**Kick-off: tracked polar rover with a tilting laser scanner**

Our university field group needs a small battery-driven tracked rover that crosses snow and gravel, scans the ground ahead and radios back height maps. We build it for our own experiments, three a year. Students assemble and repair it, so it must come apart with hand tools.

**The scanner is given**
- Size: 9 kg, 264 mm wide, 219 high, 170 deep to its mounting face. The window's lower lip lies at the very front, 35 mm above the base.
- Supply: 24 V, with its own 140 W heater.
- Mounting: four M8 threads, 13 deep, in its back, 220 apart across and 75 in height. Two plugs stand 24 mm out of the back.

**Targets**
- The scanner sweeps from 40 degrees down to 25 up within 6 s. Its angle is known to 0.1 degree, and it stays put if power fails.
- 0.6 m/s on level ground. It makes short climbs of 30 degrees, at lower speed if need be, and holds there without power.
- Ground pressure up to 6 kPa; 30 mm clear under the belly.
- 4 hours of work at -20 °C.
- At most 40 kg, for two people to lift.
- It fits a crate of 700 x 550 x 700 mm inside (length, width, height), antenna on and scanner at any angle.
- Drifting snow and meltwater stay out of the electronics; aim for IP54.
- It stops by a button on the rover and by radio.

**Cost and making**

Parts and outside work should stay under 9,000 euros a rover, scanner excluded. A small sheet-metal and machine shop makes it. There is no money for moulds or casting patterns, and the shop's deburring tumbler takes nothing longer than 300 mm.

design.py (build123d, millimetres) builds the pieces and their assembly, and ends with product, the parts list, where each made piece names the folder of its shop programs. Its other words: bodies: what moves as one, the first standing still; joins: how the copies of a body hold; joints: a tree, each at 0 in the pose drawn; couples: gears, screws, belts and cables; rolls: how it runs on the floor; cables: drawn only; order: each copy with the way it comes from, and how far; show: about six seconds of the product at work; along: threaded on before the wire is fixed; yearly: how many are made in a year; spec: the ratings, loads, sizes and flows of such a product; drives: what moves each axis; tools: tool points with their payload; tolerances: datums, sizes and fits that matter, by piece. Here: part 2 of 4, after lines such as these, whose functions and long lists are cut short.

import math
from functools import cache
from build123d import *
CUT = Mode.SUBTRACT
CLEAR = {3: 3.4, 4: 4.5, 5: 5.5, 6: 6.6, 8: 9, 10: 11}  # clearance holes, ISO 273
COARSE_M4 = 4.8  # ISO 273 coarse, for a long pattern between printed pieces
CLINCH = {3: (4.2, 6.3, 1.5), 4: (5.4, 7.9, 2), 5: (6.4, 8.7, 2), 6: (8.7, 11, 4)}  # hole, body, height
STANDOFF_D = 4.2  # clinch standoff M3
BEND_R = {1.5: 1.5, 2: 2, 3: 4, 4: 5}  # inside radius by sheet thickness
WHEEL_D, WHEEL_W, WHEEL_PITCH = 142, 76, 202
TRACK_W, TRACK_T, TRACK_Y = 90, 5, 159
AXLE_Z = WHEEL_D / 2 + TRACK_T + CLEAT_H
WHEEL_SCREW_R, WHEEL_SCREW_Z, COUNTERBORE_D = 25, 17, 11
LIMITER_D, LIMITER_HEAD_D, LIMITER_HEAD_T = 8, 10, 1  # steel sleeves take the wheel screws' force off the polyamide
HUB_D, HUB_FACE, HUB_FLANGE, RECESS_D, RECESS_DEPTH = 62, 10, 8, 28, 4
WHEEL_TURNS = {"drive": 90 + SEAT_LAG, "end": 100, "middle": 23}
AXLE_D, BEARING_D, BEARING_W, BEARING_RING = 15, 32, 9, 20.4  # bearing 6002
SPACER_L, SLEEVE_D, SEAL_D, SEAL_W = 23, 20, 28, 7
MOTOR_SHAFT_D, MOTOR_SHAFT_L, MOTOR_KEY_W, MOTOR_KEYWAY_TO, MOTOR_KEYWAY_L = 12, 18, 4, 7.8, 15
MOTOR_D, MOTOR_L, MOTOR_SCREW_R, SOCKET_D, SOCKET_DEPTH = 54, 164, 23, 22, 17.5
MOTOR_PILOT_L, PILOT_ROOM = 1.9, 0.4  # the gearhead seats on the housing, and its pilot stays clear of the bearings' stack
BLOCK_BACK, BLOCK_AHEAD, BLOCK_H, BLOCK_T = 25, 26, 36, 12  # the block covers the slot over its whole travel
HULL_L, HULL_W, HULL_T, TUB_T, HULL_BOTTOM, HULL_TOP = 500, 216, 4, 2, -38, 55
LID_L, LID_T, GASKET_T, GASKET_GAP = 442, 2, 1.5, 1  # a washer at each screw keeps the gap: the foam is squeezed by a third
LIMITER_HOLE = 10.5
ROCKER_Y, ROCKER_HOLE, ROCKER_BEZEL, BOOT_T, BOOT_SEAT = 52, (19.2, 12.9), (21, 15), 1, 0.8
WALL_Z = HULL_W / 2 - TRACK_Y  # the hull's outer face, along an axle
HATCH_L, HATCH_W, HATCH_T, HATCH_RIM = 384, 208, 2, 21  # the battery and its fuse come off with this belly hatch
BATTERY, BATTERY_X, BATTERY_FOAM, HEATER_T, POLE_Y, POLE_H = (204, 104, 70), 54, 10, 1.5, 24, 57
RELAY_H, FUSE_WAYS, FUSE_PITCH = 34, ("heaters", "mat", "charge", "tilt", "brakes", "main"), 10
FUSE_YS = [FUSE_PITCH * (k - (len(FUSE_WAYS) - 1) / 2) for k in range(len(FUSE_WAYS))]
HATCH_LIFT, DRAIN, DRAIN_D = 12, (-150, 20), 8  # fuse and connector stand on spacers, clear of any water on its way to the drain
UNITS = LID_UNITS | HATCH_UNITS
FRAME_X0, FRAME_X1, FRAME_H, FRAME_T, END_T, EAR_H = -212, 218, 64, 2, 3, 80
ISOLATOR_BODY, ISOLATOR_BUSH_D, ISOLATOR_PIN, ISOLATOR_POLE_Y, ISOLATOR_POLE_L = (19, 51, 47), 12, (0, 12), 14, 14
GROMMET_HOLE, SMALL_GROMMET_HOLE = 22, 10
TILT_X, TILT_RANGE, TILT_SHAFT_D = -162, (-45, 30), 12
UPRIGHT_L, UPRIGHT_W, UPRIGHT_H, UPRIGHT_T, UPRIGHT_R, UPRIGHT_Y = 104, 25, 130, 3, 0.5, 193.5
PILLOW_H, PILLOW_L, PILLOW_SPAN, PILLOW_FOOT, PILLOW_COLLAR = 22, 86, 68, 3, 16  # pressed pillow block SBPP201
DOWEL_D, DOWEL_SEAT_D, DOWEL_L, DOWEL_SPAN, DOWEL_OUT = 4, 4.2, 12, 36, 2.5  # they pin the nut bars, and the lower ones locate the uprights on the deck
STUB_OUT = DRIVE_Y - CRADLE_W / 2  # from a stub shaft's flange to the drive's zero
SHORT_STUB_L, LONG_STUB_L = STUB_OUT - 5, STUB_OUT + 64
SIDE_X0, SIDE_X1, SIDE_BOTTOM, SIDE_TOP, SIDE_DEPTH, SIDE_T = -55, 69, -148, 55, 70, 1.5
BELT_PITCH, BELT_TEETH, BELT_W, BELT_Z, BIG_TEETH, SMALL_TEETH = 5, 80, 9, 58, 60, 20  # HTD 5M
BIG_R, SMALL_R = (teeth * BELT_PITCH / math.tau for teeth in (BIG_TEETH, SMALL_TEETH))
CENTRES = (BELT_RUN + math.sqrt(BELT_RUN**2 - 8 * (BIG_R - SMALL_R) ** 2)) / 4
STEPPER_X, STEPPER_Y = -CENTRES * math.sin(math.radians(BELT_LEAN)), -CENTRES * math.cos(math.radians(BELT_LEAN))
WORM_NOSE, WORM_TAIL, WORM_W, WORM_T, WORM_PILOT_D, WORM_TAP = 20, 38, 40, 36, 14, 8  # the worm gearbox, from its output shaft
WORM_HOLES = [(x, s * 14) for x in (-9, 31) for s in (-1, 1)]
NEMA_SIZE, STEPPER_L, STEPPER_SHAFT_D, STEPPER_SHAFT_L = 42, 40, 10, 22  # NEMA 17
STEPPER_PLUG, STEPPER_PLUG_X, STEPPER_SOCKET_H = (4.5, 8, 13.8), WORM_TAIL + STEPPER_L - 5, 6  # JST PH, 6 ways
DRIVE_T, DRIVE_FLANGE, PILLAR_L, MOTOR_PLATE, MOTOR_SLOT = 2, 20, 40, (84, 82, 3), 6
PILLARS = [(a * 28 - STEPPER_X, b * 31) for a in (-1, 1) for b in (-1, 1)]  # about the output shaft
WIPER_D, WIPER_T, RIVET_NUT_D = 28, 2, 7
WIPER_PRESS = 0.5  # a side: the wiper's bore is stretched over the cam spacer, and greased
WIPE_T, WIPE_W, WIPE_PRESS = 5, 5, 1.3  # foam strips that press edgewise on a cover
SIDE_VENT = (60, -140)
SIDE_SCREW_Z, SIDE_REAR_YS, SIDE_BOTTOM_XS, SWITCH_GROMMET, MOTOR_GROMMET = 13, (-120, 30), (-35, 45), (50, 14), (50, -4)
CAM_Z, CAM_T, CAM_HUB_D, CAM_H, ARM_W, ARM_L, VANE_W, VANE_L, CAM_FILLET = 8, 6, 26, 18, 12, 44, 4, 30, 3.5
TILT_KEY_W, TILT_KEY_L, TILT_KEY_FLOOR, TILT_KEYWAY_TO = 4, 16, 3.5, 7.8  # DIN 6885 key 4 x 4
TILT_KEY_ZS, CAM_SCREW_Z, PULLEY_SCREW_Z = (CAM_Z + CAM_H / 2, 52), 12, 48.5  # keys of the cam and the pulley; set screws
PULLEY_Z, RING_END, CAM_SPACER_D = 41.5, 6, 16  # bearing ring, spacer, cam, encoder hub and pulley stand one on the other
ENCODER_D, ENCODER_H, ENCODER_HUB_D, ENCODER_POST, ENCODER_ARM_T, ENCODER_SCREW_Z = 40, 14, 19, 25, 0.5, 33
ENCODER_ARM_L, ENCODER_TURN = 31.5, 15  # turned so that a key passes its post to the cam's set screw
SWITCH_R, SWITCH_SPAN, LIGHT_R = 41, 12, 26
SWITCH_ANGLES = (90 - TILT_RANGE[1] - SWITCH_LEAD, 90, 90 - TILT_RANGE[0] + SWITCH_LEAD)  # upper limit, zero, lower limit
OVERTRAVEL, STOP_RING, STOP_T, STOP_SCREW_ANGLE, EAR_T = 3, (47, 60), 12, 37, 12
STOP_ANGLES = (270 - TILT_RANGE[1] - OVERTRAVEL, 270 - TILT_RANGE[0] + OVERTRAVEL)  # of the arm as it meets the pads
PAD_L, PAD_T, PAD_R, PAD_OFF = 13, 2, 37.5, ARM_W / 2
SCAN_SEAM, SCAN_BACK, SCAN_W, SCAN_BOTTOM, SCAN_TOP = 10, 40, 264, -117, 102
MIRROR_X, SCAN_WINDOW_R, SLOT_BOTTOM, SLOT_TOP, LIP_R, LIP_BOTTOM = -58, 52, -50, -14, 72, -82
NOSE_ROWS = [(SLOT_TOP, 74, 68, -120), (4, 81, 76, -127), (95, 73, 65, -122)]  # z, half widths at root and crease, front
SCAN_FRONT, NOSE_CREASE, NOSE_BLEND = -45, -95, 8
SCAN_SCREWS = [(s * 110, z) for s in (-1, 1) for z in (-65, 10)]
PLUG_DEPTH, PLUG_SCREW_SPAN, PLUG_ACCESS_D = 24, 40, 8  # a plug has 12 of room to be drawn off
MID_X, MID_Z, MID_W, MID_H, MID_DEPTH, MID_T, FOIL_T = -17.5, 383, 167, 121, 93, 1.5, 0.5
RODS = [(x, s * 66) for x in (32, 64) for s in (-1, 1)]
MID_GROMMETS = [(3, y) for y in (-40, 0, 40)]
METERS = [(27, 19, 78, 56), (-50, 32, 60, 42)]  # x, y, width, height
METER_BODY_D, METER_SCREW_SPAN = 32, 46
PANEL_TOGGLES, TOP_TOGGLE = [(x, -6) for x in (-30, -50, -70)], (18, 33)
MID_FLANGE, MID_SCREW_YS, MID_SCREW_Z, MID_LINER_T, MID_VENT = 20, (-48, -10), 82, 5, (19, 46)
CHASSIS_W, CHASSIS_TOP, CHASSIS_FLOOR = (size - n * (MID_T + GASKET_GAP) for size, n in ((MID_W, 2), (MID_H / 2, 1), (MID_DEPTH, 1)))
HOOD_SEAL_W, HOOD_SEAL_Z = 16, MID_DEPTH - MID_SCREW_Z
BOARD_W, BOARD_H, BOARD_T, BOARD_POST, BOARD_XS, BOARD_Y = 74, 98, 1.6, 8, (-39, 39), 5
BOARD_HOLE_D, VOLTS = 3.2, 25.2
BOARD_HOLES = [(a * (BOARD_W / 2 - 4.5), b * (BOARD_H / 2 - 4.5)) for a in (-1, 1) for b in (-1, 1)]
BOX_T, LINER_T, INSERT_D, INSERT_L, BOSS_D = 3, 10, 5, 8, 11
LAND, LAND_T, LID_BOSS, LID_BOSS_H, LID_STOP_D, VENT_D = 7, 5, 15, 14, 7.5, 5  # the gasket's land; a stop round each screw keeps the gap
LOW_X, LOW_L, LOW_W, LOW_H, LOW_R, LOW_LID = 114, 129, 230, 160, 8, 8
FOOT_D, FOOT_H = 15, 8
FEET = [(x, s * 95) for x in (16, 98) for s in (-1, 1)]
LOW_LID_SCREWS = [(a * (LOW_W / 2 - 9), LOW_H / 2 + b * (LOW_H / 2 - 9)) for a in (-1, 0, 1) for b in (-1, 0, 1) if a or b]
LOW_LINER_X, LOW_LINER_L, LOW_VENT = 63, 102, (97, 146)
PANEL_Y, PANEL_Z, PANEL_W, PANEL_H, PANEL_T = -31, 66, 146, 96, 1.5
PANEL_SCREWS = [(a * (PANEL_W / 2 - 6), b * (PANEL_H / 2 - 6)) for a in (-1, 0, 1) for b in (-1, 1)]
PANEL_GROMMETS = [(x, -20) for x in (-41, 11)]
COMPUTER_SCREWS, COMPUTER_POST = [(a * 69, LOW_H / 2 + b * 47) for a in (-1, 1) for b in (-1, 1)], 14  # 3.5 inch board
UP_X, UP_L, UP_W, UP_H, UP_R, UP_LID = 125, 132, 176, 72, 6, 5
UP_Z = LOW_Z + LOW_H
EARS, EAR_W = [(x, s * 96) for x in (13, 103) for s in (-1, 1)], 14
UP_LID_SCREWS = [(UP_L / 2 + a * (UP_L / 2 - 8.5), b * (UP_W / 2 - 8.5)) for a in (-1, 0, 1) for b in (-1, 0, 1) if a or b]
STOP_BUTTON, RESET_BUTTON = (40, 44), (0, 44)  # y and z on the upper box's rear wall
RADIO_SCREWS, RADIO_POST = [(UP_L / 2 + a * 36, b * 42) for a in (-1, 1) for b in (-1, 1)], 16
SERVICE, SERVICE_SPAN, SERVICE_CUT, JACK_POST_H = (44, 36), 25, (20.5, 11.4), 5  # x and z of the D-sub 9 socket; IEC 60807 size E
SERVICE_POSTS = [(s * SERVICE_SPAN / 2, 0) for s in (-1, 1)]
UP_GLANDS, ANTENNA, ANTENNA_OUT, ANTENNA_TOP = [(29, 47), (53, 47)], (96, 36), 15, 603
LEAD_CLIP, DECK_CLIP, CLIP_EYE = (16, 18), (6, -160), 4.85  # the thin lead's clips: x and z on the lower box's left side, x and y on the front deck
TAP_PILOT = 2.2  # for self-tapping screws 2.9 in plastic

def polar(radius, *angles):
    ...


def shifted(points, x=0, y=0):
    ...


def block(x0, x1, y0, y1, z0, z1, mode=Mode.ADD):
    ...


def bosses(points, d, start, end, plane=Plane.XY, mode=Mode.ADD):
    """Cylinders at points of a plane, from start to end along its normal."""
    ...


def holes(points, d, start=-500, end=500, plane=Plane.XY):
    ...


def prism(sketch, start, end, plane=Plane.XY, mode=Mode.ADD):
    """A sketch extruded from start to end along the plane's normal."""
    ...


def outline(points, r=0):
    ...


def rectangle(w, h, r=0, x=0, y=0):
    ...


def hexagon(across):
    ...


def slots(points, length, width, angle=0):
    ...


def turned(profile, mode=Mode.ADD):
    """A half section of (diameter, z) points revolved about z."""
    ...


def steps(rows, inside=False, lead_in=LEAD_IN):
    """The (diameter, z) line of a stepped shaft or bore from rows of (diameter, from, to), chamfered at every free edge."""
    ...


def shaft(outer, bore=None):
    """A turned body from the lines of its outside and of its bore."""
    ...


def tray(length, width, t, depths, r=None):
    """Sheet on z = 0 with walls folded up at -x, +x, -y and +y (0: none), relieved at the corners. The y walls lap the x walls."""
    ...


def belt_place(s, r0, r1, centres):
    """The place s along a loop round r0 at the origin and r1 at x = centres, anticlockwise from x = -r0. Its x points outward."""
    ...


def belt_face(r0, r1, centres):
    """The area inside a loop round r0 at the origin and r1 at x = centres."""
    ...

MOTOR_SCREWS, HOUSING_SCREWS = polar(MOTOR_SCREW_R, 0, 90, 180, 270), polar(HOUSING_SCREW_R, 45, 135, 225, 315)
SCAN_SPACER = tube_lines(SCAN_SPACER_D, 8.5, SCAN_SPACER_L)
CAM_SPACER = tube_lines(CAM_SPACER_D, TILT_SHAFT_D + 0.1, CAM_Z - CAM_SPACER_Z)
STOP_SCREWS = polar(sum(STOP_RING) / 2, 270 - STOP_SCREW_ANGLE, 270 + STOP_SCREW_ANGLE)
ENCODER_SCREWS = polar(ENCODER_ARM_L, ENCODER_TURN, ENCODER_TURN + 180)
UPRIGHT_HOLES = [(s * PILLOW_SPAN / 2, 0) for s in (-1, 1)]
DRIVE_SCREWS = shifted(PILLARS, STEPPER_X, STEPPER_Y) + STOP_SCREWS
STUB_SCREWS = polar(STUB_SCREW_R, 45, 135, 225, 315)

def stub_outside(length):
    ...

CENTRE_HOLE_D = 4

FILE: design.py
@cache
def stub_body(length):
    with BuildPart() as stub:
        shaft(stub_outside(length))
        turned([(0, length), (CENTRE_HOLE_D, length), (0, length - CENTRE_HOLE_D / 2)], CUT)
        holes(STUB_SCREWS, 4)
    return stub.part


def make_right_stub_shaft():
    return stub_body(SHORT_STUB_L)


def make_left_stub_shaft():
    """Keyed for the cam and the pulley."""
    body = stub_body(LONG_STUB_L)
    with BuildPart() as stub:
        add(body)
        prism(slots([(0, STUB_OUT + z) for z in TILT_KEY_ZS], TILT_KEY_L, TILT_KEY_W, 90), TILT_KEY_FLOOR, TILT_SHAFT_D, Plane.YZ, CUT)
    return stub.part


def make_scanner_spacer():
    with BuildPart() as spacer:
        shaft(*SCAN_SPACER)
    return spacer.part


def make_cam_spacer():
    with BuildPart() as spacer:
        shaft(*CAM_SPACER)
    return spacer.part


SIDE_L, SIDE_H = SIDE_X1 - SIDE_X0, SIDE_TOP - SIDE_BOTTOM
SIDE_MIDDLE = ((SIDE_X0 + SIDE_X1) / 2, (SIDE_BOTTOM + SIDE_TOP) / 2)
SWITCH_SCREWS = [(Rot(0, 0, a) * Pos(SWITCH_R, s * SWITCH_SPAN / 2)).position for a in SWITCH_ANGLES for s in (-1, 1)]
SWITCH_SCREWS = [(p.X, p.Y) for p in SWITCH_SCREWS]


def make_drive_plate():
    """The inner wall of the side housing; it carries the switches and the cover."""
    play = 0.4
    with BuildPart() as pan:
        tray(SIDE_L - 2 * SIDE_T - play, SIDE_H - 2 * SIDE_T - play, DRIVE_T, (0, DRIVE_FLANGE, DRIVE_FLANGE, 0))
    with BuildPart() as plate:
        with Locations((SIDE_MIDDLE[0] + play / 2, SIDE_MIDDLE[1] - play / 2)):
            add(pan.part)
        holes([(0, 0)], CAM_SPACER_D + 3)
        holes(DRIVE_SCREWS, CLEAR[5])
        holes(SWITCH_SCREWS + ENCODER_SCREWS, CLINCH[3][0])
        holes([SWITCH_GROMMET, MOTOR_GROMMET], SMALL_GROMMET_HOLE)
        holes([(y, SIDE_SCREW_Z) for y in SIDE_REAR_YS], CLINCH[4][0], plane=Plane.YZ)
        holes([(x, SIDE_SCREW_Z) for x in SIDE_BOTTOM_XS], CLINCH[4][0], plane=Plane.XZ)
    return plate.part


def make_side_housing():
    """It is fitted with its x reversed and its open side toward the upright. Its corner seams and reliefs are filled with sealant; drawn open"""
    with BuildPart() as cover:
        tray(SIDE_L, SIDE_H, SIDE_T, [SIDE_DEPTH] * 4)
        holes([(y - SIDE_MIDDLE[1], SIDE_DEPTH - SIDE_SCREW_Z) for y in SIDE_REAR_YS], CLEAR[4], end=0, plane=Plane.YZ)
        holes([(SIDE_MIDDLE[0] - x, SIDE_DEPTH - SIDE_SCREW_Z) for x in SIDE_BOTTOM_XS], CLEAR[4], start=0, plane=Plane.XZ)
        holes([(SIDE_MIDDLE[0] - SIDE_VENT[0], SIDE_VENT[1] - SIDE_MIDDLE[1])], VENT_D)
    return cover.part


def make_cover_seal():
    """Along the drive plate's top and front, where no flange laps the cover"""
    front, top, flange = SIDE_X0 + SIDE_T - WIPE_PRESS, SIDE_TOP - SIDE_T + WIPE_PRESS, SIDE_T + DRIVE_T + BEND_R[DRIVE_T]
    rear, bottom = SIDE_X1 - flange, SIDE_BOTTOM + flange
    with BuildPart() as seal:
        prism(outline([(front, top), (front, bottom), (front + WIPE_W, bottom), (front + WIPE_W, top - WIPE_W), (rear, top - WIPE_W), (rear, top)], 1), 0, WIPE_T)
    return seal.part


def make_motor_plate():
    """It carries the worm gearbox and is notched for the stepper; the slots tension the belt."""
    length, height, t = MOTOR_PLATE
    with BuildPart() as plate:
        prism(rectangle(length, height, 4, -STEPPER_X), 0, t)
        prism(rectangle(length, NEMA_SIZE + 1, 1.5, WORM_TAIL - 0.5 + length / 2), 0, t, mode=CUT)
        holes([(0, 0)], WORM_PILOT_D + 0.3)
        holes(WORM_HOLES, CLEAR[4])
        prism(slots(PILLARS, CLEAR[5] + MOTOR_SLOT, CLEAR[5], 90), 0, t, mode=CUT)
    return plate.part


@cache
def cam_outline():
    with BuildSketch() as cam:
        Circle(CAM_HUB_D / 2)
        Rectangle(ARM_W, ARM_L, align=(Align.CENTER, Align.MIN))
        Rectangle(VANE_W, VANE_L, align=(Align.CENTER, Align.MAX))
        fillet([v for v in cam.vertices() if 1 < abs(v.Y) < CAM_HUB_D / 2], CAM_FILLET)
    return cam.sketch


def make_tilt_cam():
    """The vane passes the optical switches; the arm meets the rubber stops."""
    with BuildPart() as cam:
        prism(cam_outline(), 0, CAM_T)
        bosses([(0, 0)], CAM_HUB_D, CAM_T, CAM_H)
        holes([(0, 0)], TILT_SHAFT_D)
        block(0, TILT_KEYWAY_TO, -TILT_KEY_W / 2, TILT_KEY_W / 2, 0, CAM_H, CUT)
        holes([(0, CAM_SCREW_Z)], 4, start=0, plane=Plane.YZ)
    return cam.part


def make_stop_block():
    """A ring sector round the arm's path, with an ear for each rubber pad. It is bolted through to the upright."""
    inner, outer = STOP_RING
    ears = [Rot(0, 0, angle) * rectangle(outer, EAR_T, 0, PAD_R - PAD_L / 2 - 1 + outer / 2, s * (PAD_OFF + PAD_T + EAR_T / 2)) for s, angle in zip((-1, 1), STOP_ANGLES)]
    with BuildSketch() as sector:
        add(outline([(0, 0)] + polar(2 * outer, STOP_ANGLES[0] - 14, 270, STOP_ANGLES[1] + 14)))
        Circle(inner, mode=CUT)
        add(ears)
        Circle(outer, mode=Mode.INTERSECT)
        fillet(sector.vertices(), 1)
    with BuildPart() as stop:
        extrude(sector.sketch, STOP_T, dir=(0, 0, 1))
        holes(STOP_SCREWS, CLEAR[5])
    return stop.part


def make_stop_pad():
    with BuildPart() as pad:
        prism(rectangle(PAD_L, STOP_T - 1, 1), 0, PAD_T)
    return pad.part


def make_shaft_wiper():
    with BuildPart() as wiper:
        bosses([(0, 0)], WIPER_D, 0, WIPER_T)
        holes([(0, 0)], CAM_SPACER_D - 2 * WIPER_PRESS)
    return wiper.part


# ---------------------------------------------------------------- boxes

METER_SCREWS = [(x + s * METER_SCREW_SPAN / 2, y) for x, y, _, _ in METERS for s in (-1, 1)]


def hood_holes():
    holes([meter[:2] for meter in METERS], METER_BODY_D + 1, end=MID_T)
    holes(PANEL_TOGGLES, 6.2, end=MID_T)
    holes([TOP_TOGGLE], 6.2, end=0, plane=Plane.XZ)
    holes(METER_SCREWS, CLEAR[3])
    holes([(y, MID_SCREW_Z) for y in MID_SCREW_YS], CLEAR[3], plane=Plane.YZ)
    holes([MID_VENT], VENT_D, start=0, plane=Plane.YZ)


def make_middle_box():
    """A hood with the meters and toggles: it lifts off upward and leaves both boards in the open. Its corner seams and reliefs are filled with sealant; drawn open"""
    with BuildPart() as box:
        tray(MID_W, MID_H, MID_T, (MID_DEPTH, MID_DEPTH, 0, MID_DEPTH))
        hood_holes()
    return box.part


def make_middle_back():
    """Back and floor in one: it stands on the rods and carries the boards and the grommets. Its z points forward."""
    on_floor = lambda points: [(-y, MID_X + MID_DEPTH - x) for x, y in points]
    with BuildPart() as pan:
        tray(CHASSIS_W, CHASSIS_TOP + MID_H / 2, MID_T, (MID_FLANGE, MID_FLANGE, CHASSIS_FLOOR, MID_FLANGE))
    with BuildPart() as back:
        with Locations((0, (CHASSIS_TOP - MID_H / 2) / 2)):
            add(pan.part)
        holes([p for x in BOARD_XS for p in shifted(BOARD_HOLES, x, BOARD_Y)], STANDOFF_D)
        holes([(y, HOOD_SEAL_Z) for y in MID_SCREW_YS], CLINCH[3][0], plane=Plane.YZ)
        holes(on_floor(RODS), CLEAR[5], start=0, plane=Plane.XZ)
        holes(on_floor(MID_GROMMETS), GROMMET_HOLE, start=0, plane=Plane.XZ)
    return back.part


def make_hood_side_seal():
    with BuildPart() as seal:
        prism(rectangle(HOOD_SEAL_W, CHASSIS_TOP + MID_H / 2, 0, 0, (CHASSIS_TOP - MID_H / 2) / 2), 0, GASKET_T)
        holes([(0, y) for y in MID_SCREW_YS], LIMITER_HOLE)
    return seal.part


def make_hood_top_seal():
    with BuildPart() as seal:
        prism(rectangle(MID_W - 2 * MID_T, HOOD_SEAL_W), 0, GASKET_T)
    return seal.part


def make_hood_floor_seal():
    """Round the floor's three free edges; its y counts forward from the back."""
    half, front, rear = MID_W / 2 - MID_T + WIPE_PRESS, MID_DEPTH - MID_T + WIPE_PRESS, MID_FLANGE + 0.5
    side = [(half - WIPE_W, front - WIPE_W), (half - WIPE_W, rear), (half, rear), (half, front)]
    with BuildPart() as seal:
        prism(outline(side + [(-x, y) for x, y in side[::-1]], 2), 0, WIPE_T)
    return seal.part


def make_foil_wrap():
    """Orange metallised film over the front, top and sides of the middle box; its wrinkles are left out"""
    depth = MID_DEPTH + FOIL_T
    with BuildPart() as pan:
        tray(MID_W + 2 * FOIL_T, MID_H + 2 * FOIL_T, FOIL_T, (depth, depth, 0, depth), BEND_R[MID_T] + MID_T)
    with BuildPart() as foil:
        with Locations((0, 0, -FOIL_T)):
            add(pan.part)
        hood_holes()
    return foil.part


def make_foil_back():
    with BuildPart() as foil:
        prism(rectangle(MID_W, MID_H, 1), 0, FOIL_T)
    return foil.part


def make_middle_liner():
    with BuildPart() as liner:
        prism(rectangle(52, MID_H - 24, 2), 0, MID_LINER_T)
        holes([(0, MID_VENT[0])], 2 * VENT_D)
    return liner.part


def make_power_board():
    with BuildPart() as board:
        prism(rectangle(BOARD_W, BOARD_H), 0, BOARD_T)
        holes(BOARD_HOLES, BOARD_HOLE_D)
    return board.part


def make_tilt_board():
    with BuildPart() as board:
        prism(rectangle(BOARD_W, BOARD_H), 0, BOARD_T)
        holes(BOARD_HOLES, BOARD_HOLE_D)
    return board.part


ROOF_SCREWS = shifted(EARS, UP_X - LOW_X)
BOSS_H = INSERT_L + 4


def mouth(width, height, screws, x=0, y=0, boss=LID_BOSS):
    """The opening inside a gasket's land and the bosses of its screws."""
    with BuildSketch(mode=Mode.PRIVATE) as opening:
        add(rectangle(width - 2 * LAND, height - 2 * LAND, 0, x, y))
        for screw in screws:
            add(rectangle(boss, boss, 4, *screw), mode=CUT)
    return opening.sketch


def make_lower_box():
    """Open to the rear, with a window in front for the connector panel."""
    with BuildPart() as box:
        for inset, mode in ((0, Mode.ADD), (BOX_T, CUT)):
            with BuildPart(mode=Mode.PRIVATE) as body:
                block(inset, LOW_L, inset - LOW_W / 2, LOW_W / 2 - inset, inset, LOW_H - inset)
                fillet([e for e in body.edges() if e.center().X < LOW_L - 1], LOW_R - inset)
            add(body.part, mode=mode)
        prism(rectangle(LOW_W - 2, LOW_H - 2, LOW_R, 0, LOW_H / 2), LOW_L - LAND_T, LOW_L, Plane.YZ)
        prism(mouth(LOW_W, LOW_H, LOW_LID_SCREWS, 0, LOW_H / 2), LOW_L - LAND_T, LOW_L, Plane.YZ, CUT)
        for y, z in LOW_LID_SCREWS:
            prism(rectangle(LID_BOSS, LID_BOSS, 4, y, z), LOW_L - LID_BOSS_H, LOW_L, Plane.YZ)
        holes(LOW_LID_SCREWS, INSERT_D, LOW_L - INSERT_L - 2, LOW_L, Plane.YZ)
        bosses(FEET, BOSS_D, 1, BOSS_H)
        holes(FEET, INSERT_D, 0, INSERT_L + 2)
        bosses(ROOF_SCREWS, BOSS_D, LOW_H - BOSS_H, LOW_H - 1)
        holes(ROOF_SCREWS, INSERT_D, LOW_H - INSERT_L - 2, LOW_H)
        prism(rectangle(PANEL_W - 24, PANEL_H - 24, 5, PANEL_Y, PANEL_Z), 0, BOX_T, Plane.YZ, CUT)
        bosses(shifted(PANEL_SCREWS, PANEL_Y, PANEL_Z), 8, 1, 11, Plane.YZ)
        bosses(shifted(PANEL_SCREWS, PANEL_Y, PANEL_Z), 6, -GASKET_GAP, 1, Plane.YZ)
        holes(shifted(PANEL_SCREWS, PANEL_Y, PANEL_Z), TAP_PILOT, -GASKET_GAP, 9.5, Plane.YZ)
        holes([LOW_VENT], VENT_D, end=0, plane=Plane.XZ)
    return box.part


def make_lower_gasket():
    with BuildPart() as gasket:
        prism(rectangle(LOW_W, LOW_H, LOW_R, 0, LOW_H / 2), 0, GASKET_T)
        prism(mouth(LOW_W, LOW_H, LOW_LID_SCREWS, 0, LOW_H / 2), 0, GASKET_T, mode=CUT)
        holes(LOW_LID_SCREWS, LID_STOP_D + 0.5)
    return gasket.part


def make_panel_gasket():
    with BuildPart() as gasket:
        prism(rectangle(PANEL_W, PANEL_H, 3), 0, GASKET_T)
        prism(mouth(PANEL_W, PANEL_H, PANEL_SCREWS, boss=11), 0, GASKET_T, mode=CUT)
        holes(PANEL_SCREWS, 6.5)
    return gasket.part


def make_lower_lid():
    """Its z points into the box; lips locate it, and the computer stands on its posts."""
    with BuildPart() as lid:
        prism(rectangle(LOW_W, LOW_H, LOW_R, 0, LOW_H / 2), -LOW_LID, 0)
        fillet(lid.edges().group_by(Axis.Z)[0], 6)
        prism(rectangle(LOW_W - 36, LOW_H - 36, 4, 0, LOW_H / 2), BOX_T - LOW_LID, 0, mode=CUT)
        for s in (-1, 1):
            for y in (LAND + 0.3, LOW_H - LAND - 3.3):
                block(s * 10, s * (LOW_W / 2 - 20), y, y + 3, 0, 4)
        bosses(LOW_LID_SCREWS, LID_STOP_D, 0, GASKET_GAP)
        bosses(COMPUTER_SCREWS, 8, BOX_T - LOW_LID, COMPUTER_POST)
        holes(COMPUTER_SCREWS, TAP_PILOT, COMPUTER_POST - 10)
        holes(LOW_LID_SCREWS, COARSE_M4)
        holes(LOW_LID_SCREWS, 8.5, end=-4)
    return lid.part


def make_connector_panel():
    with BuildPart() as panel:
        prism(rectangle(PANEL_W, PANEL_H, 3), 0, PANEL_T)
        holes(PANEL_SCREWS, CLEAR[3])
        holes(PANEL_GROMMETS, GROMMET_HOLE)
    return panel.part


def make_lower_floor_liner():
    """One on the floor and one under the roof, between the bosses."""
    with BuildPart() as liner:
        prism(rectangle(LOW_LINER_L, 170, 3), 0, LINER_T)
    return liner.part


def make_lower_side_liner():
    with BuildPart() as liner:
        prism(rectangle(LOW_LINER_L, LOW_H - 36, 3), 0, LINER_T)
    return liner.part


def make_lower_lid_liner():
    with BuildPart() as liner:
        prism(rectangle(LOW_W - 38, LOW_H - 38, 4, 0, LOW_H / 2), 0, LINER_T)
        holes(COMPUTER_SCREWS, 10)
    return liner.part


def make_upper_box():
    with BuildPart() as box:
        prism(rectangle(UP_L, UP_W, UP_R, UP_L / 2), 0, UP_H)
        fillet(box.edges().group_by(Axis.Z)[-1], 0.5)
        prism(rectangle(UP_L - 2 * BOX_T, UP_W - 2 * BOX_T, UP_R - BOX_T, UP_L / 2), BOX_T, UP_H, mode=CUT)
        for x, y in EARS:
            prism(rectangle(EAR_W, 20, 3, x, y - math.copysign(3, y)), 0, BOX_T)
        holes(EARS, CLEAR[4])
        prism(rectangle(UP_L - 4, UP_W - 4, UP_R, UP_L / 2), UP_H - LAND_T, UP_H)
        prism(mouth(UP_L, UP_W, UP_LID_SCREWS, UP_L / 2), UP_H - LAND_T, UP_H, mode=CUT)
        for x, y in UP_LID_SCREWS:
            prism(rectangle(LID_BOSS, LID_BOSS, 4, x, y), UP_H - LID_BOSS_H, UP_H)
        holes(UP_LID_SCREWS, INSERT_D, UP_H - INSERT_L - 2)
        bosses(RADIO_SCREWS, 8, BOX_T, RADIO_POST)
        holes(RADIO_SCREWS, TAP_PILOT, RADIO_POST - 10)
        holes(UP_GLANDS, 12.3, end=0, plane=Plane.XZ)
        holes([ANTENNA], 6.5, end=0, plane=Plane.XZ)
        prism(rectangle(*SERVICE_CUT, 2, *SERVICE), 0, UP_W, Plane.XZ, CUT)
        prism(slots([SERVICE], SERVICE_SPAN + 3.2, 3.2), 0, UP_W, Plane.XZ, CUT)
        holes([STOP_BUTTON], 22.3, UP_L - BOX_T, UP_L, Plane.YZ)
        holes([RESET_BUTTON], 16.3, UP_L - BOX_T, UP_L, Plane.YZ)
    return box.part


def upper_lid_outline():
    return rectangle(UP_L - 3, UP_W - 3, UP_R - 1, UP_L / 2)


def make_upper_lid():
    with BuildPart() as lid:
        prism(upper_lid_outline(), 0, UP_LID)
        fillet(lid.edges().group_by(Axis.Z)[-1], 2)
        prism(rectangle(UP_L - 34, UP_W - 34, 4, UP_L / 2), 0, UP_LID - BOX_T, mode=CUT)
        for s in (-1, 1):
            for x in (LAND + 0.3, UP_L - LAND - 3.3):
                block(x, x + 3, s * 10, s * (UP_W / 2 - 20), -4, 0)
        bosses(UP_LID_SCREWS, LID_STOP_D, -GASKET_GAP, 0)
        holes(UP_LID_SCREWS, CLEAR[4])
        holes(UP_LID_SCREWS, 8.2, start=2.5)
    return lid.part


def make_upper_gasket():
    with BuildPart() as gasket:
        prism(upper_lid_outline(), 0, GASKET_T)
        prism(mouth(UP_L, UP_W, UP_LID_SCREWS, UP_L / 2), 0, GASKET_T, mode=CUT)
        holes(UP_LID_SCREWS, LID_STOP_D + 0.5)
    return gasket.part


def make_upper_liner():
    """One on the floor and one under the lid."""
    with BuildPart() as liner:
        prism(rectangle(UP_L - 36, UP_W - 36, 4, UP_L / 2), 0, LINER_T)
        holes(RADIO_SCREWS, 10)
    return liner.part


# ---------------------------------------------------------------- the scanner, a bought unit

SLOT_END, CARTRIDGE, CARTRIDGE_D = -55, (-33, -82), 42


def nose_plan(z, root, crease, front, back=NOSE_CREASE):
    """A level section of the nose, which blends into the housing's front."""
    with BuildSketch(Plane.XY.offset(z), mode=Mode.PRIVATE) as plan:
        with BuildLine():
            for s in (-1, 1):
                flank = Line((back, s * crease), (SCAN_FRONT - NOSE_BLEND, s * root))
                blend = TangentArc(flank @ 1, (SCAN_FRONT + 0.5, s * (root + NOSE_BLEND + 2)), tangent=flank % 1)
                Polyline(blend @ 1, (-20, s * (root + NOSE_BLEND + 2)), (-20, 0))
            ThreePointArc((back, crease), (front, 0), (back, -crease))
        make_face()
    return plan.sketch


def scan_slot(grow=0):
    height = SLOT_TOP - SLOT_BOTTOM + 2 * grow
    return rectangle(150, height, height / 2 - 2, SLOT_END + grow - 75, (SLOT_TOP + SLOT_BOTTOM) / 2)


@cache
def window_body():
    with BuildPart() as window:
        bosses([(MIRROR_X, 0)], 2 * LIP_R - 10, SLOT_BOTTOM - 3, SLOT_TOP)
        prism(scan_slot(3), -LIP_R, LIP_R, Plane.XZ, Mode.INTERSECT)
        prism(scan_slot(), -LIP_R, LIP_R, Plane.XZ, CUT)
        bosses([(MIRROR_X, 0)], 2 * SCAN_WINDOW_R, SLOT_BOTTOM - 3, SLOT_TOP)
        bosses([(MIRROR_X, 0)], 2 * SCAN_WINDOW_R + 8, SLOT_BOTTOM - 3, SLOT_BOTTOM + 4)
    return window.part


def make_scanner_window():
    body = window_body()
    with BuildPart() as window:
        add(body)
        holes([(MIRROR_X, 0)], 2 * SCAN_WINDOW_R - 6)
    return window.part


def make_scanner_housing():
    window = window_body()
    with BuildPart() as nose:
        loft([nose_plan(*row) for row in NOSE_ROWS], ruled=True)
        prism(outline([(0, 90), (-46, 87), (-140, 75), (-140, 110), (0, 110)]), -100, 100, Plane.XZ, CUT)
        fillet([e for e in nose.edges() if e.bounding_box().min.Z > 70 and e.center().X < SCAN_FRONT], 4)
    with BuildPart() as lip:
        bosses([(MIRROR_X, 0)], 2 * LIP_R, LIP_BOTTOM, SLOT_BOTTOM)
        fillet(lip.edges().filter_by(GeomType.CIRCLE).sort_by(Axis.Z)[0], 5)
        fillet(lip.edges().filter_by(GeomType.CIRCLE).sort_by(Axis.Z)[-1], 3)
        extrude(nose_plan(LIP_BOTTOM + 5, NOSE_ROWS[0][1], 68, -100, -78), SLOT_TOP - LIP_BOTTOM - 5, dir=(0, 0, 1))
    with BuildPart() as housing:
        loft([Plane.YZ.offset(x) * rectangle(w, h, 6, 0, -9) for x, w, h in ((0, 246, 200), (SCAN_FRONT, 234, 194))], ruled=True)
        fillet(housing.edges().group_by(Axis.X)[0], 5)
        prism(rectangle(SCAN_W, SCAN_TOP - SCAN_BOTTOM, 5, 0, (SCAN_TOP + SCAN_BOTTOM) / 2), 0, SCAN_SEAM, Plane.YZ)
        add([nose.part, lip.part])
        prism(scan_slot(), -100, 100, Plane.XZ, CUT)
        add(window, mode=CUT)
        block(-40, SCAN_BACK, -110, 110, -100, 82, CUT)
        holes([(MIRROR_X, 0)], 2 * SCAN_WINDOW_R - 6, -80, 72)
        holes([CARTRIDGE], CARTRIDGE_D, 112, SCAN_W, Plane.XZ)
    return housing.part

def make_scanner_cartridge():
    """The cap of the drying cartridge."""
    with BuildPart() as cap:
        turned([(0, 0), (CARTRIDGE_D, 0), (CARTRIDGE_D, 12), (CARTRIDGE_D - 6, 15), (24, 15), (22, 12), (16, 12), (14, 14), (0, 14)])
    return cap.part


def make_scanner_back():
    with BuildPart() as back:
        prism(rectangle(SCAN_W - 4, SCAN_TOP - SCAN_BOTTOM - 6, 5, 0, (SCAN_TOP + SCAN_BOTTOM) / 2), SCAN_SEAM, 24, Plane.YZ)
        for y in (-99, -33, 33, 99):
            for z in (SCAN_TOP - 8, SCAN_BOTTOM + 8):
                prism(rectangle(34, 18, 5, y, z), SCAN_SEAM + 6, 27, Plane.YZ)
                holes([(y, z)], 10, 22, 27, Plane.YZ)
        prism(rectangle(244, 170, 8, 0, -9), 24, SCAN_BACK, Plane.YZ)
        prism(rectangle(190, 158, 4, 0, -9), SCAN_SEAM, SCAN_BACK - 4, Plane.YZ, CUT)
        for z in range(-80, 20, 14):  # cooling ribs
            block(SCAN_BACK, SCAN_BACK + 5, -70, 30, z, z + 3)
        holes(SCAN_SCREWS, 8, SCAN_BACK - 13, SCAN_BACK, Plane.YZ)
    return back.part


def make_scanner_plug():
    with BuildPart() as plug:
        block(0, PLUG_DEPTH, -28, 28, -20, 20)
        fillet(plug.edges().group_by(Axis.X)[-1] + plug.edges().filter_by(Axis.X), 3)
        bosses([(PLUG_DEPTH / 2, 0)], 16, -34, -20)
        holes([(s * PLUG_SCREW_SPAN / 2, 0) for s in (-1, 1)], 7, PLUG_DEPTH - 2, PLUG_DEPTH, Plane.YZ)  # its captive screws lie sunk
    return plug.part


def make_scanner_works():
    """Main board, optics, round board and mirror motor"""
    with BuildPart() as works:
        block(2, 4, -110, 110, -100, 82)
        block(-85, 2, -26, 26, 22, 66)
        bosses([(MIRROR_X, 0)], 60, 8, 22)
        bosses([(MIRROR_X, 0)], 94, -6, -4)
        bosses(shifted(polar(26, 60, 180, 300), MIRROR_X), 6, -4, 8)
        holes([(MIRROR_X, 0)], 42, -6, -4)
        block(MIRROR_X, 2, -20, 20, -79, -76)
        bosses([(MIRROR_X, 0)], 56, -79, -60)
        holes([(MIRROR_X, 0)], 8.1, -77, -60)
    return works.part


def make_scanner_mirror():
    """Rotor, slotted encoder disc and slanted mirror"""
    with BuildPart() as rotor:
        turned([(0, -76.9), (8, -76.9), (8, -59), (74, -59), (74, -58), (40, -58), (40, -10), (0, -10)])
        prism(outline([(-21, -53), (21, -11), (21, 0), (-21, 0)]), -21, 21, Plane.XZ, CUT)
        holes(polar(32, *range(0, 360, 30)), 4, -59, -58)
    return rotor.part


# ---------------------------------------------------------------- other bought parts

HEADS = {"socket": {3: 5.5, 4: 7, 5: 8.5, 6: 10, 8: 13}, "button": {3: 5.7, 4: 7.6, 5: 9.5, 6: 10.5, 8: 14}, "hex": {6: (10, 4), 10: (16, 6.4)}}


@cache
def make_screw(head, d, length):
    """ISO 4762 socket, ISO 7380 button, ISO 10642 sunk, ISO 4017 hex, ISO 4026 set, a pan-head tapping screw or a rod."""
    shank = [(0, -length), (d - 0.8, -length), (d, 0.4 - length)]
    with BuildPart() as screw:
        if head == "socket":
            across, top = HEADS[head][d], d
            turned(shank + [(d, 0), (across, 0), (across, 0.9 * top), (0.9 * across, top), (0, top)])
        elif head in ("button", "tapping"):
            across, top = (HEADS[head][d], 0.55 * d) if head == "button" else (5.6, 2.2)
            turned(shank + [(d, 0), (across, 0), (across, 0.15 * top), (0.85 * across, 0.55 * top), (0.6 * across, top), (0, top)])
        elif head == "sunk":
            top = 0
            turned(shank + [(d, -0.62 * d), (2.24 * d, 0), (0, 0)])
        else:
            top = 0
            turned(shank + [(d, 0), (0, 0)])
        if head == "hex":
            prism(hexagon(HEADS[head][d][0]), 0, HEADS[head][d][1])
        elif head != "rod":
            prism(hexagon(d * {"socket": 0.8, "set": 0.5}.get(head, 0.6)), top - 0.4 * d, top, mode=CUT)
    return screw.part


@cache
def make_nut(d, across, height):
    with BuildPart() as nut:
        prism(hexagon(across), 0, height)
        holes([(0, 0)], d)
    return nut.part


def make_dowel():
    with BuildPart() as pin:
        shaft(steps([(DOWEL_D, 0, DOWEL_L)], lead_in=0.4))
    return pin.part


def make_ring(bore, outside, start, end):
    """A washer, insert, standoff or bearing ring."""
    with BuildPart() as ring:
        turned([(bore, start), (outside, start), (outside, end), (bore, end)])
    return ring.part


def make_stud(d, length):
    """Self-clinching, with a low head that stays on the sheet."""
    head = {3: 4.5, 4: 5.8}[d]
    with BuildPart() as stud:
        turned([(0, -0.6), (head, -0.6), (head, 0), (d, 0), (d, length - 0.4), (d - 0.8, length), (0, length)])
    return stud.part


def make_clinch_nut(d):
    hole, body, height = CLINCH[d]
    with BuildPart() as nut:
        turned([(d, -0.9), (hole, -0.9), (hole, 0), (body, 0), (body, height), (d, height)])
    return nut.part


def make_bearing_outer():
    with BuildPart() as ring:
        turned([(27, 0), (BEARING_D, 0), (BEARING_D, BEARING_W), (27, BEARING_W), (27, BEARING_W - 0.3), (BEARING_RING + 0.1, BEARING_W - 0.3), (BEARING_RING + 0.1, 0.3), (27, 0.3)])
    return ring.part


def make_axle_seal():
    with BuildPart() as seal:
        turned([(SEAL_D, 0), (SEAL_D, SEAL_W), (SLEEVE_D + 1, SEAL_W), (SLEEVE_D - 0.3, 2), (SLEEVE_D + 2, 1), (SLEEVE_D + 3, SEAL_W - 1.5), (SEAL_D - 2.4, SEAL_W - 1.5), (SEAL_D - 2.4, 0)])
    return seal.part


def make_limiter():
    """Its head lies on z = 0."""
    length = WHEEL_SCREW_Z - HUB_FACE
    with BuildPart() as sleeve:
        turned([(5.3, -length), (LIMITER_D - 0.6, -length), (LIMITER_D + 0.06, 0.6 - length), (LIMITER_D + 0.06, 0), (LIMITER_HEAD_D, 0), (LIMITER_HEAD_D, LIMITER_HEAD_T), (5.3, LIMITER_HEAD_T)])
    return sleeve.part


def make_bung(hole, length):
    """A push-in plug; its head lies on z = 0."""
    with BuildPart() as bung:
        turned([(0, -length), (hole - 0.6, -length), (hole + 0.4, 0.5 - length), (hole + 0.4, 0), (hole + 3, 0), (hole + 2.4, 1), (0, 1)])
    return bung.part


def make_drain_valve():
    """Water inside lifts its flap; from outside it is pressed shut."""
    body = make_bung(DRAIN_D, HATCH_T)
    with BuildPart() as valve:
        add(body)
        holes([(0, 0)], DRAIN_D - 3, end=0.5)
    return valve.part


def make_o_ring(bore, cord):
    with BuildPart() as ring:
        Torus((bore + cord) / 2, cord / 2)
    return ring.part


def make_key(width, length):
    """DIN 6885 A; it lies along z and rises along x."""
    with BuildPart() as key:
        prism(slots([(0, 0)], length - 0.04, width - 0.02, 90), 0, width, Plane.YZ)
    return key.part


def make_gearmotor_case():
    """Gearhead, motor, spring-applied brake and encoder, behind the mounting face."""
    with BuildPart() as case:
        sections = [(44, -MOTOR_L, -152), (48, -152, -132), (MOTOR_D - 4, -132, -58), (MOTOR_D - 10, -58, -54), (MOTOR_D, -54, 0), (BEARING_D - 0.05, 0, MOTOR_PILOT_L)]
        shaft([(d, z) for d, *ends in sections for z in ends])
        block(-8, 8, 20, 27, 18 - MOTOR_L, 28 - MOTOR_L)
        block(-6, 6, 18, 27, 3 - MOTOR_L, 11 - MOTOR_L)
        holes([(0, 0)], MOTOR_SHAFT_D + 0.1, -20)
        holes(MOTOR_SCREWS, 4, -9)
    return case.part


def make_gearmotor_shaft():
    with BuildPart() as output:
        shaft(steps([(MOTOR_SHAFT_D - 0.02, -19.9, MOTOR_SHAFT_L)]))
        prism(slots([(0, 10.5)], 12, MOTOR_KEY_W - 0.03, 90), 0, 7.5, Plane.YZ)
    return output.part


STEPPER_AXIS = Plane.YZ.shift_origin((0, 0, -WORM_T / 2))
STEPPER_PLUG_AT = Pos(STEPPER_PLUG_X, NEMA_SIZE / 2 + 1, -WORM_T / 2)


def make_stepper_case():
    """The worm gearbox behind its mounting face, and the stepper along x with its socket on top. The whole unit lies in the side housing."""
    end, half, plug = WORM_TAIL + STEPPER_L, NEMA_SIZE / 2, make_stepper_plug()
    with BuildPart() as case:
        prism(rectangle(WORM_NOSE + WORM_TAIL, WORM_W, 3, (WORM_TAIL - WORM_NOSE) / 2), -WORM_T, 0)
        for corner, x0, x1 in ((4, WORM_TAIL, WORM_TAIL + 9), (9, WORM_TAIL + 9, end - 10), (4, end - 10, end)):
            prism(rectangle(NEMA_SIZE, NEMA_SIZE, corner), x0, x1, STEPPER_AXIS)
        prism(rectangle(STEPPER_SOCKET_H, STEPPER_PLUG[2] + 2, 0, half + STEPPER_SOCKET_H / 2), STEPPER_PLUG_X - 3.2, STEPPER_PLUG_X + 3.2, STEPPER_AXIS)
        add(STEPPER_PLUG_AT * plug, mode=CUT)
        bosses([(0, 0)], WORM_PILOT_D, 0, 2)
        holes([(0, 0)], STEPPER_SHAFT_D + 0.1, -20)
        holes(WORM_HOLES, 4, -WORM_TAP)
    return case.part


def make_stepper_plug():
    """It goes in along -y; a groove keys it."""
    t, h, w = STEPPER_PLUG
    with BuildPart() as plug:
        block(-t / 2, t / 2, 0, h, -w / 2, w / 2)
        block(t / 2 - 0.8, t / 2, 0, h, -3, 3, CUT)
    return plug.part


def make_stepper_shaft():
    with BuildPart() as output:
        shaft(steps([(STEPPER_SHAFT_D - 0.02, -19.9, STEPPER_SHAFT_L)]))
        prism(slots([(0, 11.5)], 16, 2.98, 90), 0, 6.2, Plane.YZ)
    return output.part


def make_pulley(teeth, bore, hub, hub_from, key, keyway_to, flanged):
    """HTD 5M, along the drive's z, with a keyway and a set screw's thread toward +x."""
    tip, z0, z1 = teeth * BELT_PITCH / math.tau - 0.57, BELT_Z - BELT_W / 2 - 1, BELT_Z + BELT_W / 2 + 1
    with BuildPart() as pulley:
        with BuildSketch(Plane.XY.offset(z0)):
            Circle(tip)
            with PolarLocations(tip - 0.55, teeth):
                Circle(1.62, mode=CUT)
        extrude(amount=z1 - z0)
        if flanged:
            for z in (z0 - 1, z1):
                bosses([(0, 0)], 2 * tip + 6, z, z + 1)
        else:
            holes(polar(29, *range(30, 360, 60)), 18)
        bosses([(0, 0)], hub, hub_from, z0)
        holes([(0, 0)], bore)
        block(0, keyway_to, -key / 2, key / 2, 0, z1 + 1, CUT)
        holes([(0, PULLEY_SCREW_Z)], 4, 0, hub, Plane.YZ)
    return pulley.part


def make_tilt_belt():
    with BuildPart() as belt:
        with BuildSketch():
            add(belt_face(BIG_R + 1.2, SMALL_R + 1.2, CENTRES))
            add(belt_face(BIG_R - 0.57, SMALL_R - 0.57, CENTRES), mode=CUT)
            with Locations(*[belt_place(k * BELT_PITCH, BIG_R, SMALL_R, CENTRES) * Pos(-1.12, 0) for k in range(BELT_TEETH)]):
                Circle(1.48)
        extrude(amount=BELT_W / 2, both=True)
    return belt.part


def make_pillow_block():
    """Two pressed straps round the insert; the foot lies at -y."""
    with BuildPart() as housing:
        prism(rectangle(PILLOW_L, UPRIGHT_W - 1, 5), PILLOW_H - PILLOW_FOOT, PILLOW_H, Plane.XZ)
        bosses([(0, 0)], 2 * PILLOW_H - 1, -9, 9)
        turned([(38, -6), (43, -6), (48, -3), (48, 3), (43, 6), (38, 6)])
        for s in (-1, 1):
            prism(outline([(s * 19, 0), (s * 21.5, 0), (s * 23, -15), (s * 26.5, PILLOW_FOOT - PILLOW_H), (s * 19, PILLOW_FOOT - PILLOW_H)][::s]), -9, 9)
        block(-PILLOW_L, PILLOW_L, -PILLOW_H - 5, -PILLOW_H, -20, 20, CUT)
        turned([(0, -20), (35, -20), (35, -6), (39, -2), (39, 2), (35, 6), (35, 20), (0, 20)], CUT)
        holes(UPRIGHT_HOLES, 9, plane=Plane.XZ)
    return housing.part


def make_pillow_insert():
    with BuildPart() as insert:
        turned([(35, -6), (39, -2), (39, 2), (35, 6), (30, 6), (29, 5), (20.1, 5), (20.1, -5), (29, -5), (30, -6)])
    return insert.part


def make_pillow_ring():
    with BuildPart() as ring:
        shaft(steps([(20, -PILLOW_COLLAR, RING_END)]), steps([(TILT_SHAFT_D, -PILLOW_COLLAR, RING_END)], inside=True))
        holes([(0, 4 - PILLOW_COLLAR)], 4, end=0, plane=Plane.XZ)
    return ring.part


def make_pillar():
    with BuildPart() as pillar:
        prism(hexagon(9), 0, PILLAR_L)
        bosses([(0, 0)], 5, -12, 0)
        holes([(0, 0)], 5, PILLAR_L - 12)
    return pillar.part


def make_optical_switch():
    """Its fork opens toward the tilt axis, at the origin."""
    with BuildPart() as switch:
        block(SWITCH_R - 4, SWITCH_R + 4, -9.5, 9.5, 0, 3)
        block(LIGHT_R - 4, SWITCH_R - 4, -3.5, 3.5, 0, CAM_Z + CAM_T + 4)
        block(0, VANE_L + 2, -4, 4, CAM_Z - DRIVE_T - 1, CAM_Z + CAM_T - DRIVE_T + 1, CUT)
        holes([(SWITCH_R, s * SWITCH_SPAN / 2) for s in (-1, 1)], 3.2)
    return switch.part


def make_encoder():
    """Along the drive's z; two spring arms keep it from turning. A hole in its side leads to the hub's set screw."""
    base = ENCODER_POST + ENCODER_ARM_T
    with BuildPart() as encoder:
        prism(slots([(0, 0)], 2 * ENCODER_ARM_L + 10, 10, ENCODER_TURN), ENCODER_POST, base)
        bosses([(0, 0)], ENCODER_D, ENCODER_POST, base + ENCODER_H)
        holes([(0, 0)], CAM_HUB_D + 2, end=CAM_Z + CAM_H + 1)
        holes([(0, 0)], ENCODER_HUB_D + 0.1)
        holes(ENCODER_SCREWS, 3.2)
        holes([(0, ENCODER_SCREW_Z)], 4, end=0, plane=Plane.YZ)
    return encoder.part


def make_encoder_hub():
    with BuildPart() as hub:
        shaft(steps([(ENCODER_HUB_D, CAM_Z + CAM_H, PULLEY_Z)]), steps([(TILT_SHAFT_D, CAM_Z + CAM_H, PULLEY_Z)], inside=True))
        holes([(0, ENCODER_SCREW_Z)], 3, end=0, plane=Plane.YZ)
    return hub.part


def make_battery_heater():
    with BuildPart() as mat:
        prism(rectangle(*BATTERY[:2], 3), 0, HEATER_T)
    return mat.part


def make_battery():
    length, width, height = BATTERY
    with BuildPart() as pack:
        prism(rectangle(length, width, 3), 0, height)
        bosses([(s * POLE_Y, POLE_H) for s in (-1, 1)], 10, -length / 2 - 4, -length / 2, Plane.YZ)
    return pack.part


def unit_foot(name, width):
    span = UNITS[name][2]
    prism(rectangle(width, span + 8, 2), 0, 2)
    holes([(0, s * span / 2) for s in (-1, 1)], 3.3)


def make_motor_driver():
    with BuildPart() as driver:
        unit_foot("driver", 52)
        block(-25, 25, -28, 28, 2, 6)
        for x in range(-10, 12, 4):
            block(x, x + 1.5, -24, 24, 6, 18)
        block(-25, -14, -27, 27, 6, 18)
        block(15, 25, -27, 27, 6, 18)
    return driver.part


def make_chopper():
    with BuildPart() as chopper:
        unit_foot("chopper", 18)
        prism(rectangle(17, 46, 2), 2, 18)
    return chopper.part


def make_battery_socket():
    """Its mouth opens toward -x."""
    with BuildPart() as socket:
        unit_foot("socket", 18)
        block(-16, 16, -17, 17, 2, 18)
        block(-16, -4, -14, 14, 5, 15, CUT)
        block(-16, -4, 8, 14, 12, 15)  # the key
    return socket.part


def make_battery_plug():
    with BuildPart() as plug:
        block(-16, -4, -13.9, 13.9, 5.1, 14.9)
        block(-16, -4, 7.9, 14, 11.9, 15, CUT)
        block(-40, -16, -17, 17, 2, 18)
    return plug.part


def make_relay(name, width):
    with BuildPart() as relay:
        unit_foot(name, 28)
        prism(rectangle(28, width, 2), 2, RELAY_H)
    return relay.part


def make_fuse_holder():
    with BuildPart() as holder:
        unit_foot("fuse", 18)
        block(-8, 8, -17, 17, 2, 14)
        bosses([(0, s * 11) for s in (-1, 1)], 9, 14, 18)
        block(-6, 6, -5, 5, 14, 20)
    return holder.part


def make_branch_fuses():
    with BuildPart() as holder:
        unit_foot("branches", 22)
        block(-11, 11, FUSE_YS[0] - 6, FUSE_YS[-1] + 6, 2, 18)
        for y in FUSE_YS:
            block(-4, 4, y - 2, y + 2, 18, 24)
    return holder.part


def make_terminal_block():
    with BuildPart() as terminals:
        unit_foot("terminals", 26)
        block(-13, 13, -21, 21, 2, 16)
        for y in (-7, 7):
            block(-13, 13, y - 0.5, y + 0.5, 16, 19)
    return terminals.part


def make_rocker_switch():
    """Two sprung barbs catch behind the wall and draw the bezel onto the boot's lip."""
    behind = -TUB_T - BOOT_SEAT
    with BuildPart() as switch:
        block(-9.5, 9.5, -6.35, 6.35, -11, 0)
        prism(outline([(-10.1, behind), (-9.5, -8), (9.5, -8), (10.1, behind)]), -3, 3, Plane.XZ)
        block(-3.9, 3.9, -2.4, 2.4, -17, -11)
        prism(rectangle(*ROCKER_BEZEL, 1), 0, 2)
        prism(outline([(-8.3, 2), (8.3, 2), (8.3, 5), (0, 3), (-8.3, 3)]), -5, 5, Plane.XZ)
    return switch.part


def make_rocker_boot():
    """It covers the rocker and wraps under the bezel, where its lip is squeezed by a fifth against the hull at z = 0."""
    width, height = ROCKER_BEZEL
    with BuildPart() as boot:
        prism(rectangle(width + 2 * BOOT_T, height + 2 * BOOT_T, 2), 0, BOOT_SEAT + 5 + BOOT_T)
        fillet(boot.edges().group_by(Axis.Z)[-1], 1.5)
        prism(rectangle(width, height, 1), BOOT_T, BOOT_SEAT + 5, mode=CUT)
        prism(rectangle(*ROCKER_HOLE), 0, BOOT_T, mode=CUT)
    return boot.part


def make_isolator():
    """Behind the panel at z = 0: the body and two potted poles; into the panel, a pin against turning; in front, the bush and the lever."""
    width, height, depth = ISOLATOR_BODY
    with BuildPart() as breaker:
        prism(rectangle(width, height, 2), -depth, 0)
        bosses([(0, s * ISOLATOR_POLE_Y) for s in (-1, 1)], 11, -depth - ISOLATOR_POLE_L, -depth)
        bosses([ISOLATOR_PIN], 3, 0, END_T - 0.5)
        turned([(0, 0), (ISOLATOR_BUSH_D, 0), (ISOLATOR_BUSH_D, 11), (5, 11), (7, 28), (5, 30), (0, 30)])
    return breaker.part


def make_toggle_switch():
    with BuildPart() as switch:
        block(-6.5, 6.5, -4, 4, -13, -MID_T - FOIL_T)
        block(-5, 5, -0.4, 0.4, -18, -13)
        turned([(0, -3), (6, -3), (6, 5), (2.6, 5), (3.2, 16), (2, 17), (0, 17)])
    return switch.part


def make_stop_button():
    with BuildPart() as button:
        turned([(0, -38), (19, -38), (19, -14), (22, -14), (22, 0), (29, 0), (29, 6), (18, 6), (18, 14), (38, 16), (40, 22), (32, 26), (0, 28)])
    return button.part


def make_panel_button():
    """For a 16 mm hole."""
    with BuildPart() as button:
        turned([(0, -18), (13, -18), (13, -11), (16, -11), (16, 0), (20, 0), (20, 3), (14, 3), (14, 6), (12, 7), (0, 7)])
    return button.part


def make_charge_socket():
    with BuildPart() as socket:
        turned([(0, -18), (12, -18), (12, -11), (16, -11), (16, 0), (20, 0), (20, 3), (17, 3), (17, 9), (0, 9)])
    return socket.part


def make_gland(d, across, height, bore):
    with BuildPart() as gland:
        turned([(0, -8), (d, -8), (d, 5.5), (across + 2, 5.5), (across + 2, height - 6), (d, height), (0, height)])
        prism(hexagon(across), 0, 3.5)
        holes([(0, 0)], bore)
    return gland.part


def make_grommet(hole, wall, bore):
    with BuildPart() as grommet:
        turned([(bore, -2), (hole + 3, -2), (hole + 4, 0), (hole, 0), (hole, wall), (hole + 4, wall), (hole + 3, wall + 2), (bore, wall + 2)])
    return grommet.part


def make_meter(width, height):
    """In front of the panel at z = 0."""
    with BuildPart() as meter:
        prism(rectangle(width, height, 2), -10, 0)
        prism(rectangle(width - 4, height - 4, 1), -10, -8, mode=CUT)
        prism(rectangle(width - 2, height - 2, 1), -9, -8, mode=CUT)
        bosses([(0, 0)], METER_BODY_D, 0, 20)
        bosses([(s * 8, 0) for s in (-1, 1)], 5, 20, 25)
        holes([(s * METER_SCREW_SPAN / 2, 0) for s in (-1, 1)], 3, -6, 0)
    return meter.part


def make_meter_face(width, height):
    """With the ticks of its scale and the zero screw."""
    with BuildPart() as face:
        prism(rectangle(width - 4, height - 4, 1), -10.5, -8)
        prism(rectangle(width - 2, height - 2, 1), -9, -8)
        pivot = 8 - height / 2
        for angle in range(50, 131, 10):
            prism(Pos(0, pivot) * Rot(0, 0, angle) * rectangle(4, 0.7, 0, height - 17), -10.5, -10.2, mode=CUT)
        bosses([(0, pivot)], 6, -11.5, -10.5)
    return face.part


def make_foot():
    with BuildPart() as foot:
        turned([(4, 0), (FOOT_D, 0), (FOOT_D, FOOT_H), (4, FOOT_H), (4, FOOT_H + 7), (0, FOOT_H + 7), (0, 5), (4, 5)])
    return foot.part


def make_computer():
    """A 3.5 inch board with its heat sink, drive and sockets, in the lower lid's frame."""
    with BuildPart() as computer:
        prism(rectangle(146, 102, 2, 0, LOW_H / 2), 0, 1.6)
        block(-50, 20, 70, 120, 1.6, 7)
        for x in range(-50, 20, 6):
            block(x, x + 2, 70, 120, 7, 24)
        block(28, 60, 64, 120, 1.6, 9)
        for x in (-48, -24, 0, 24, 48):
            block(x - 9, x + 9, 36, 52, 1.6, 15)
        holes(COMPUTER_SCREWS, 3.2)
    return computer.part


def make_radio():
    with BuildPart() as radio:
        prism(rectangle(82, 94, 2, UP_L / 2), 0, 1.6)
        block(UP_L / 2 - 26, UP_L / 2 + 26, -24, 14, 1.6, 8)
        for x in (-22, 0, 22):
            block(UP_L / 2 + x - 8, UP_L / 2 + x + 8, 22, 36, 1.6, 14)
        block(UP_L / 2 - 28, UP_L / 2 - 16, -38, -30, 1.6, 10)
        holes(RADIO_SCREWS, 3.2)
    return radio.part


def make_service_socket():
    with BuildPart() as socket:
        prism(rectangle(30.8, 12.5, 1.5), 0, 1)
        prism(rectangle(19.3, 10.7, 2), -8, 0)
        prism(rectangle(16.3, 7.9, 2.5), 1, 7)
        holes(SERVICE_POSTS, 3.1)
    return socket.part


def make_jack_post():
    with BuildPart() as post:
        prism(Rot(0, 0, 30) * hexagon(5), 0, JACK_POST_H)
        bosses([(0, 0)], 3, -8, 0)
        holes([(0, 0)], 3, 0.5)
    return post.part


def make_service_plug():
    """Its shell goes over the socket's, and its flange is screwed to the jack posts."""
    seat = 1 + JACK_POST_H
    with BuildPart() as plug:
        prism(rectangle(17.8, 9.2, 3), 1.5, seat)
        prism(rectangle(30.8, 12.5, 1.5), seat, seat + 2.5)
        prism(rectangle(18, 11, 2), seat, 14)
        prism(rectangle(16.9, 8.3, 2.6), 1.5, 7.2, mode=CUT)
        holes(SERVICE_POSTS, 3.1)
    return plug.part


def make_antenna_socket():
    with BuildPart() as socket:
        bosses([(0, 0)], 6.35, -BOX_T, 8)
        prism(hexagon(9), -BOX_T - 2, -BOX_T)
        bosses([(0, 0)], 4, -BOX_T - 9, -BOX_T - 2)
    return socket.part


def make_antenna():
    """It screws on along z and is bent up along y at its knuckle."""
    height = ANTENNA_TOP - UP_Z - ANTENNA[1]
    with BuildPart() as whip:
        turned([(0, -4), (9, -4), (12, 0), (12, 14), (11, 16), (11, 62), (9.5, 95), (6, 118), (5, height - 2), (3, height), (0, height)])
    with BuildPart() as antenna:
        bosses([(0, 0)], 11, 2, ANTENNA_OUT)
        with Locations(Plane((0, 0, ANTENNA_OUT), (1, 0, 0), (0, 1, 0))):
            add(whip.part)
        holes([(0, 0)], 6.35, 0, 9)
    return antenna.part


def make_cable_clip():
    """Self-adhesive; the cable runs along its y."""
    with BuildPart() as clip:
        prism(rectangle(16, 12, 2), 0, 1.5)
        prism(rectangle(13.6, 9.5, 2, 0, 4.75), -4, 4, Plane.XZ)
        prism(rectangle(11, 6.7, 1, 0, CLIP_EYE), -4, 4, Plane.XZ, CUT)
    return clip.part


# ---------------------------------------------------------------- places


def frame(origin, x_dir, z_dir):
    return Plane(origin, x_dir, z_dir).location


def on(place, points, z=0, flip=False):
    """Places at points of a frame; flipped ones point along its -z."""
    return [place * Pos(x, y, z) * Rot(180 * flip, 0, 0) for x, y in points]


def each(places, *more):
    return [place * extra for place in places for extra in more]


def up(z):
    return Pos(0, 0, z)


WORLD, FLIP, HALF_TURN = Location(), Rot(180, 0, 0), Rot(0, 0, 180)
SIDES = [frame((0, s * TRACK_Y, AXLE_Z), (-s, 0, 0), (0, s, 0)) for s in (-1, 1)]  # left, right
DRIVES = each(SIDES, Pos(WHEEL_PITCH, 0))
IDLERS = each(SIDES, Pos(-WHEEL_PITCH, 0), Pos(0, 0))  # left front, left middle, right rear, right middle
DRIVEN = each(DRIVES, Rot(0, 0, WHEEL_TURNS["drive"]))
IDLING = [place * Rot(0, 0, WHEEL_TURNS[kind]) for place, kind in zip(IDLERS, ("end", "middle") * 2)]
BLOCKS = each(IDLERS[::2], up(WALL_Z - HULL_T - BLOCK_T) * HALF_TURN)
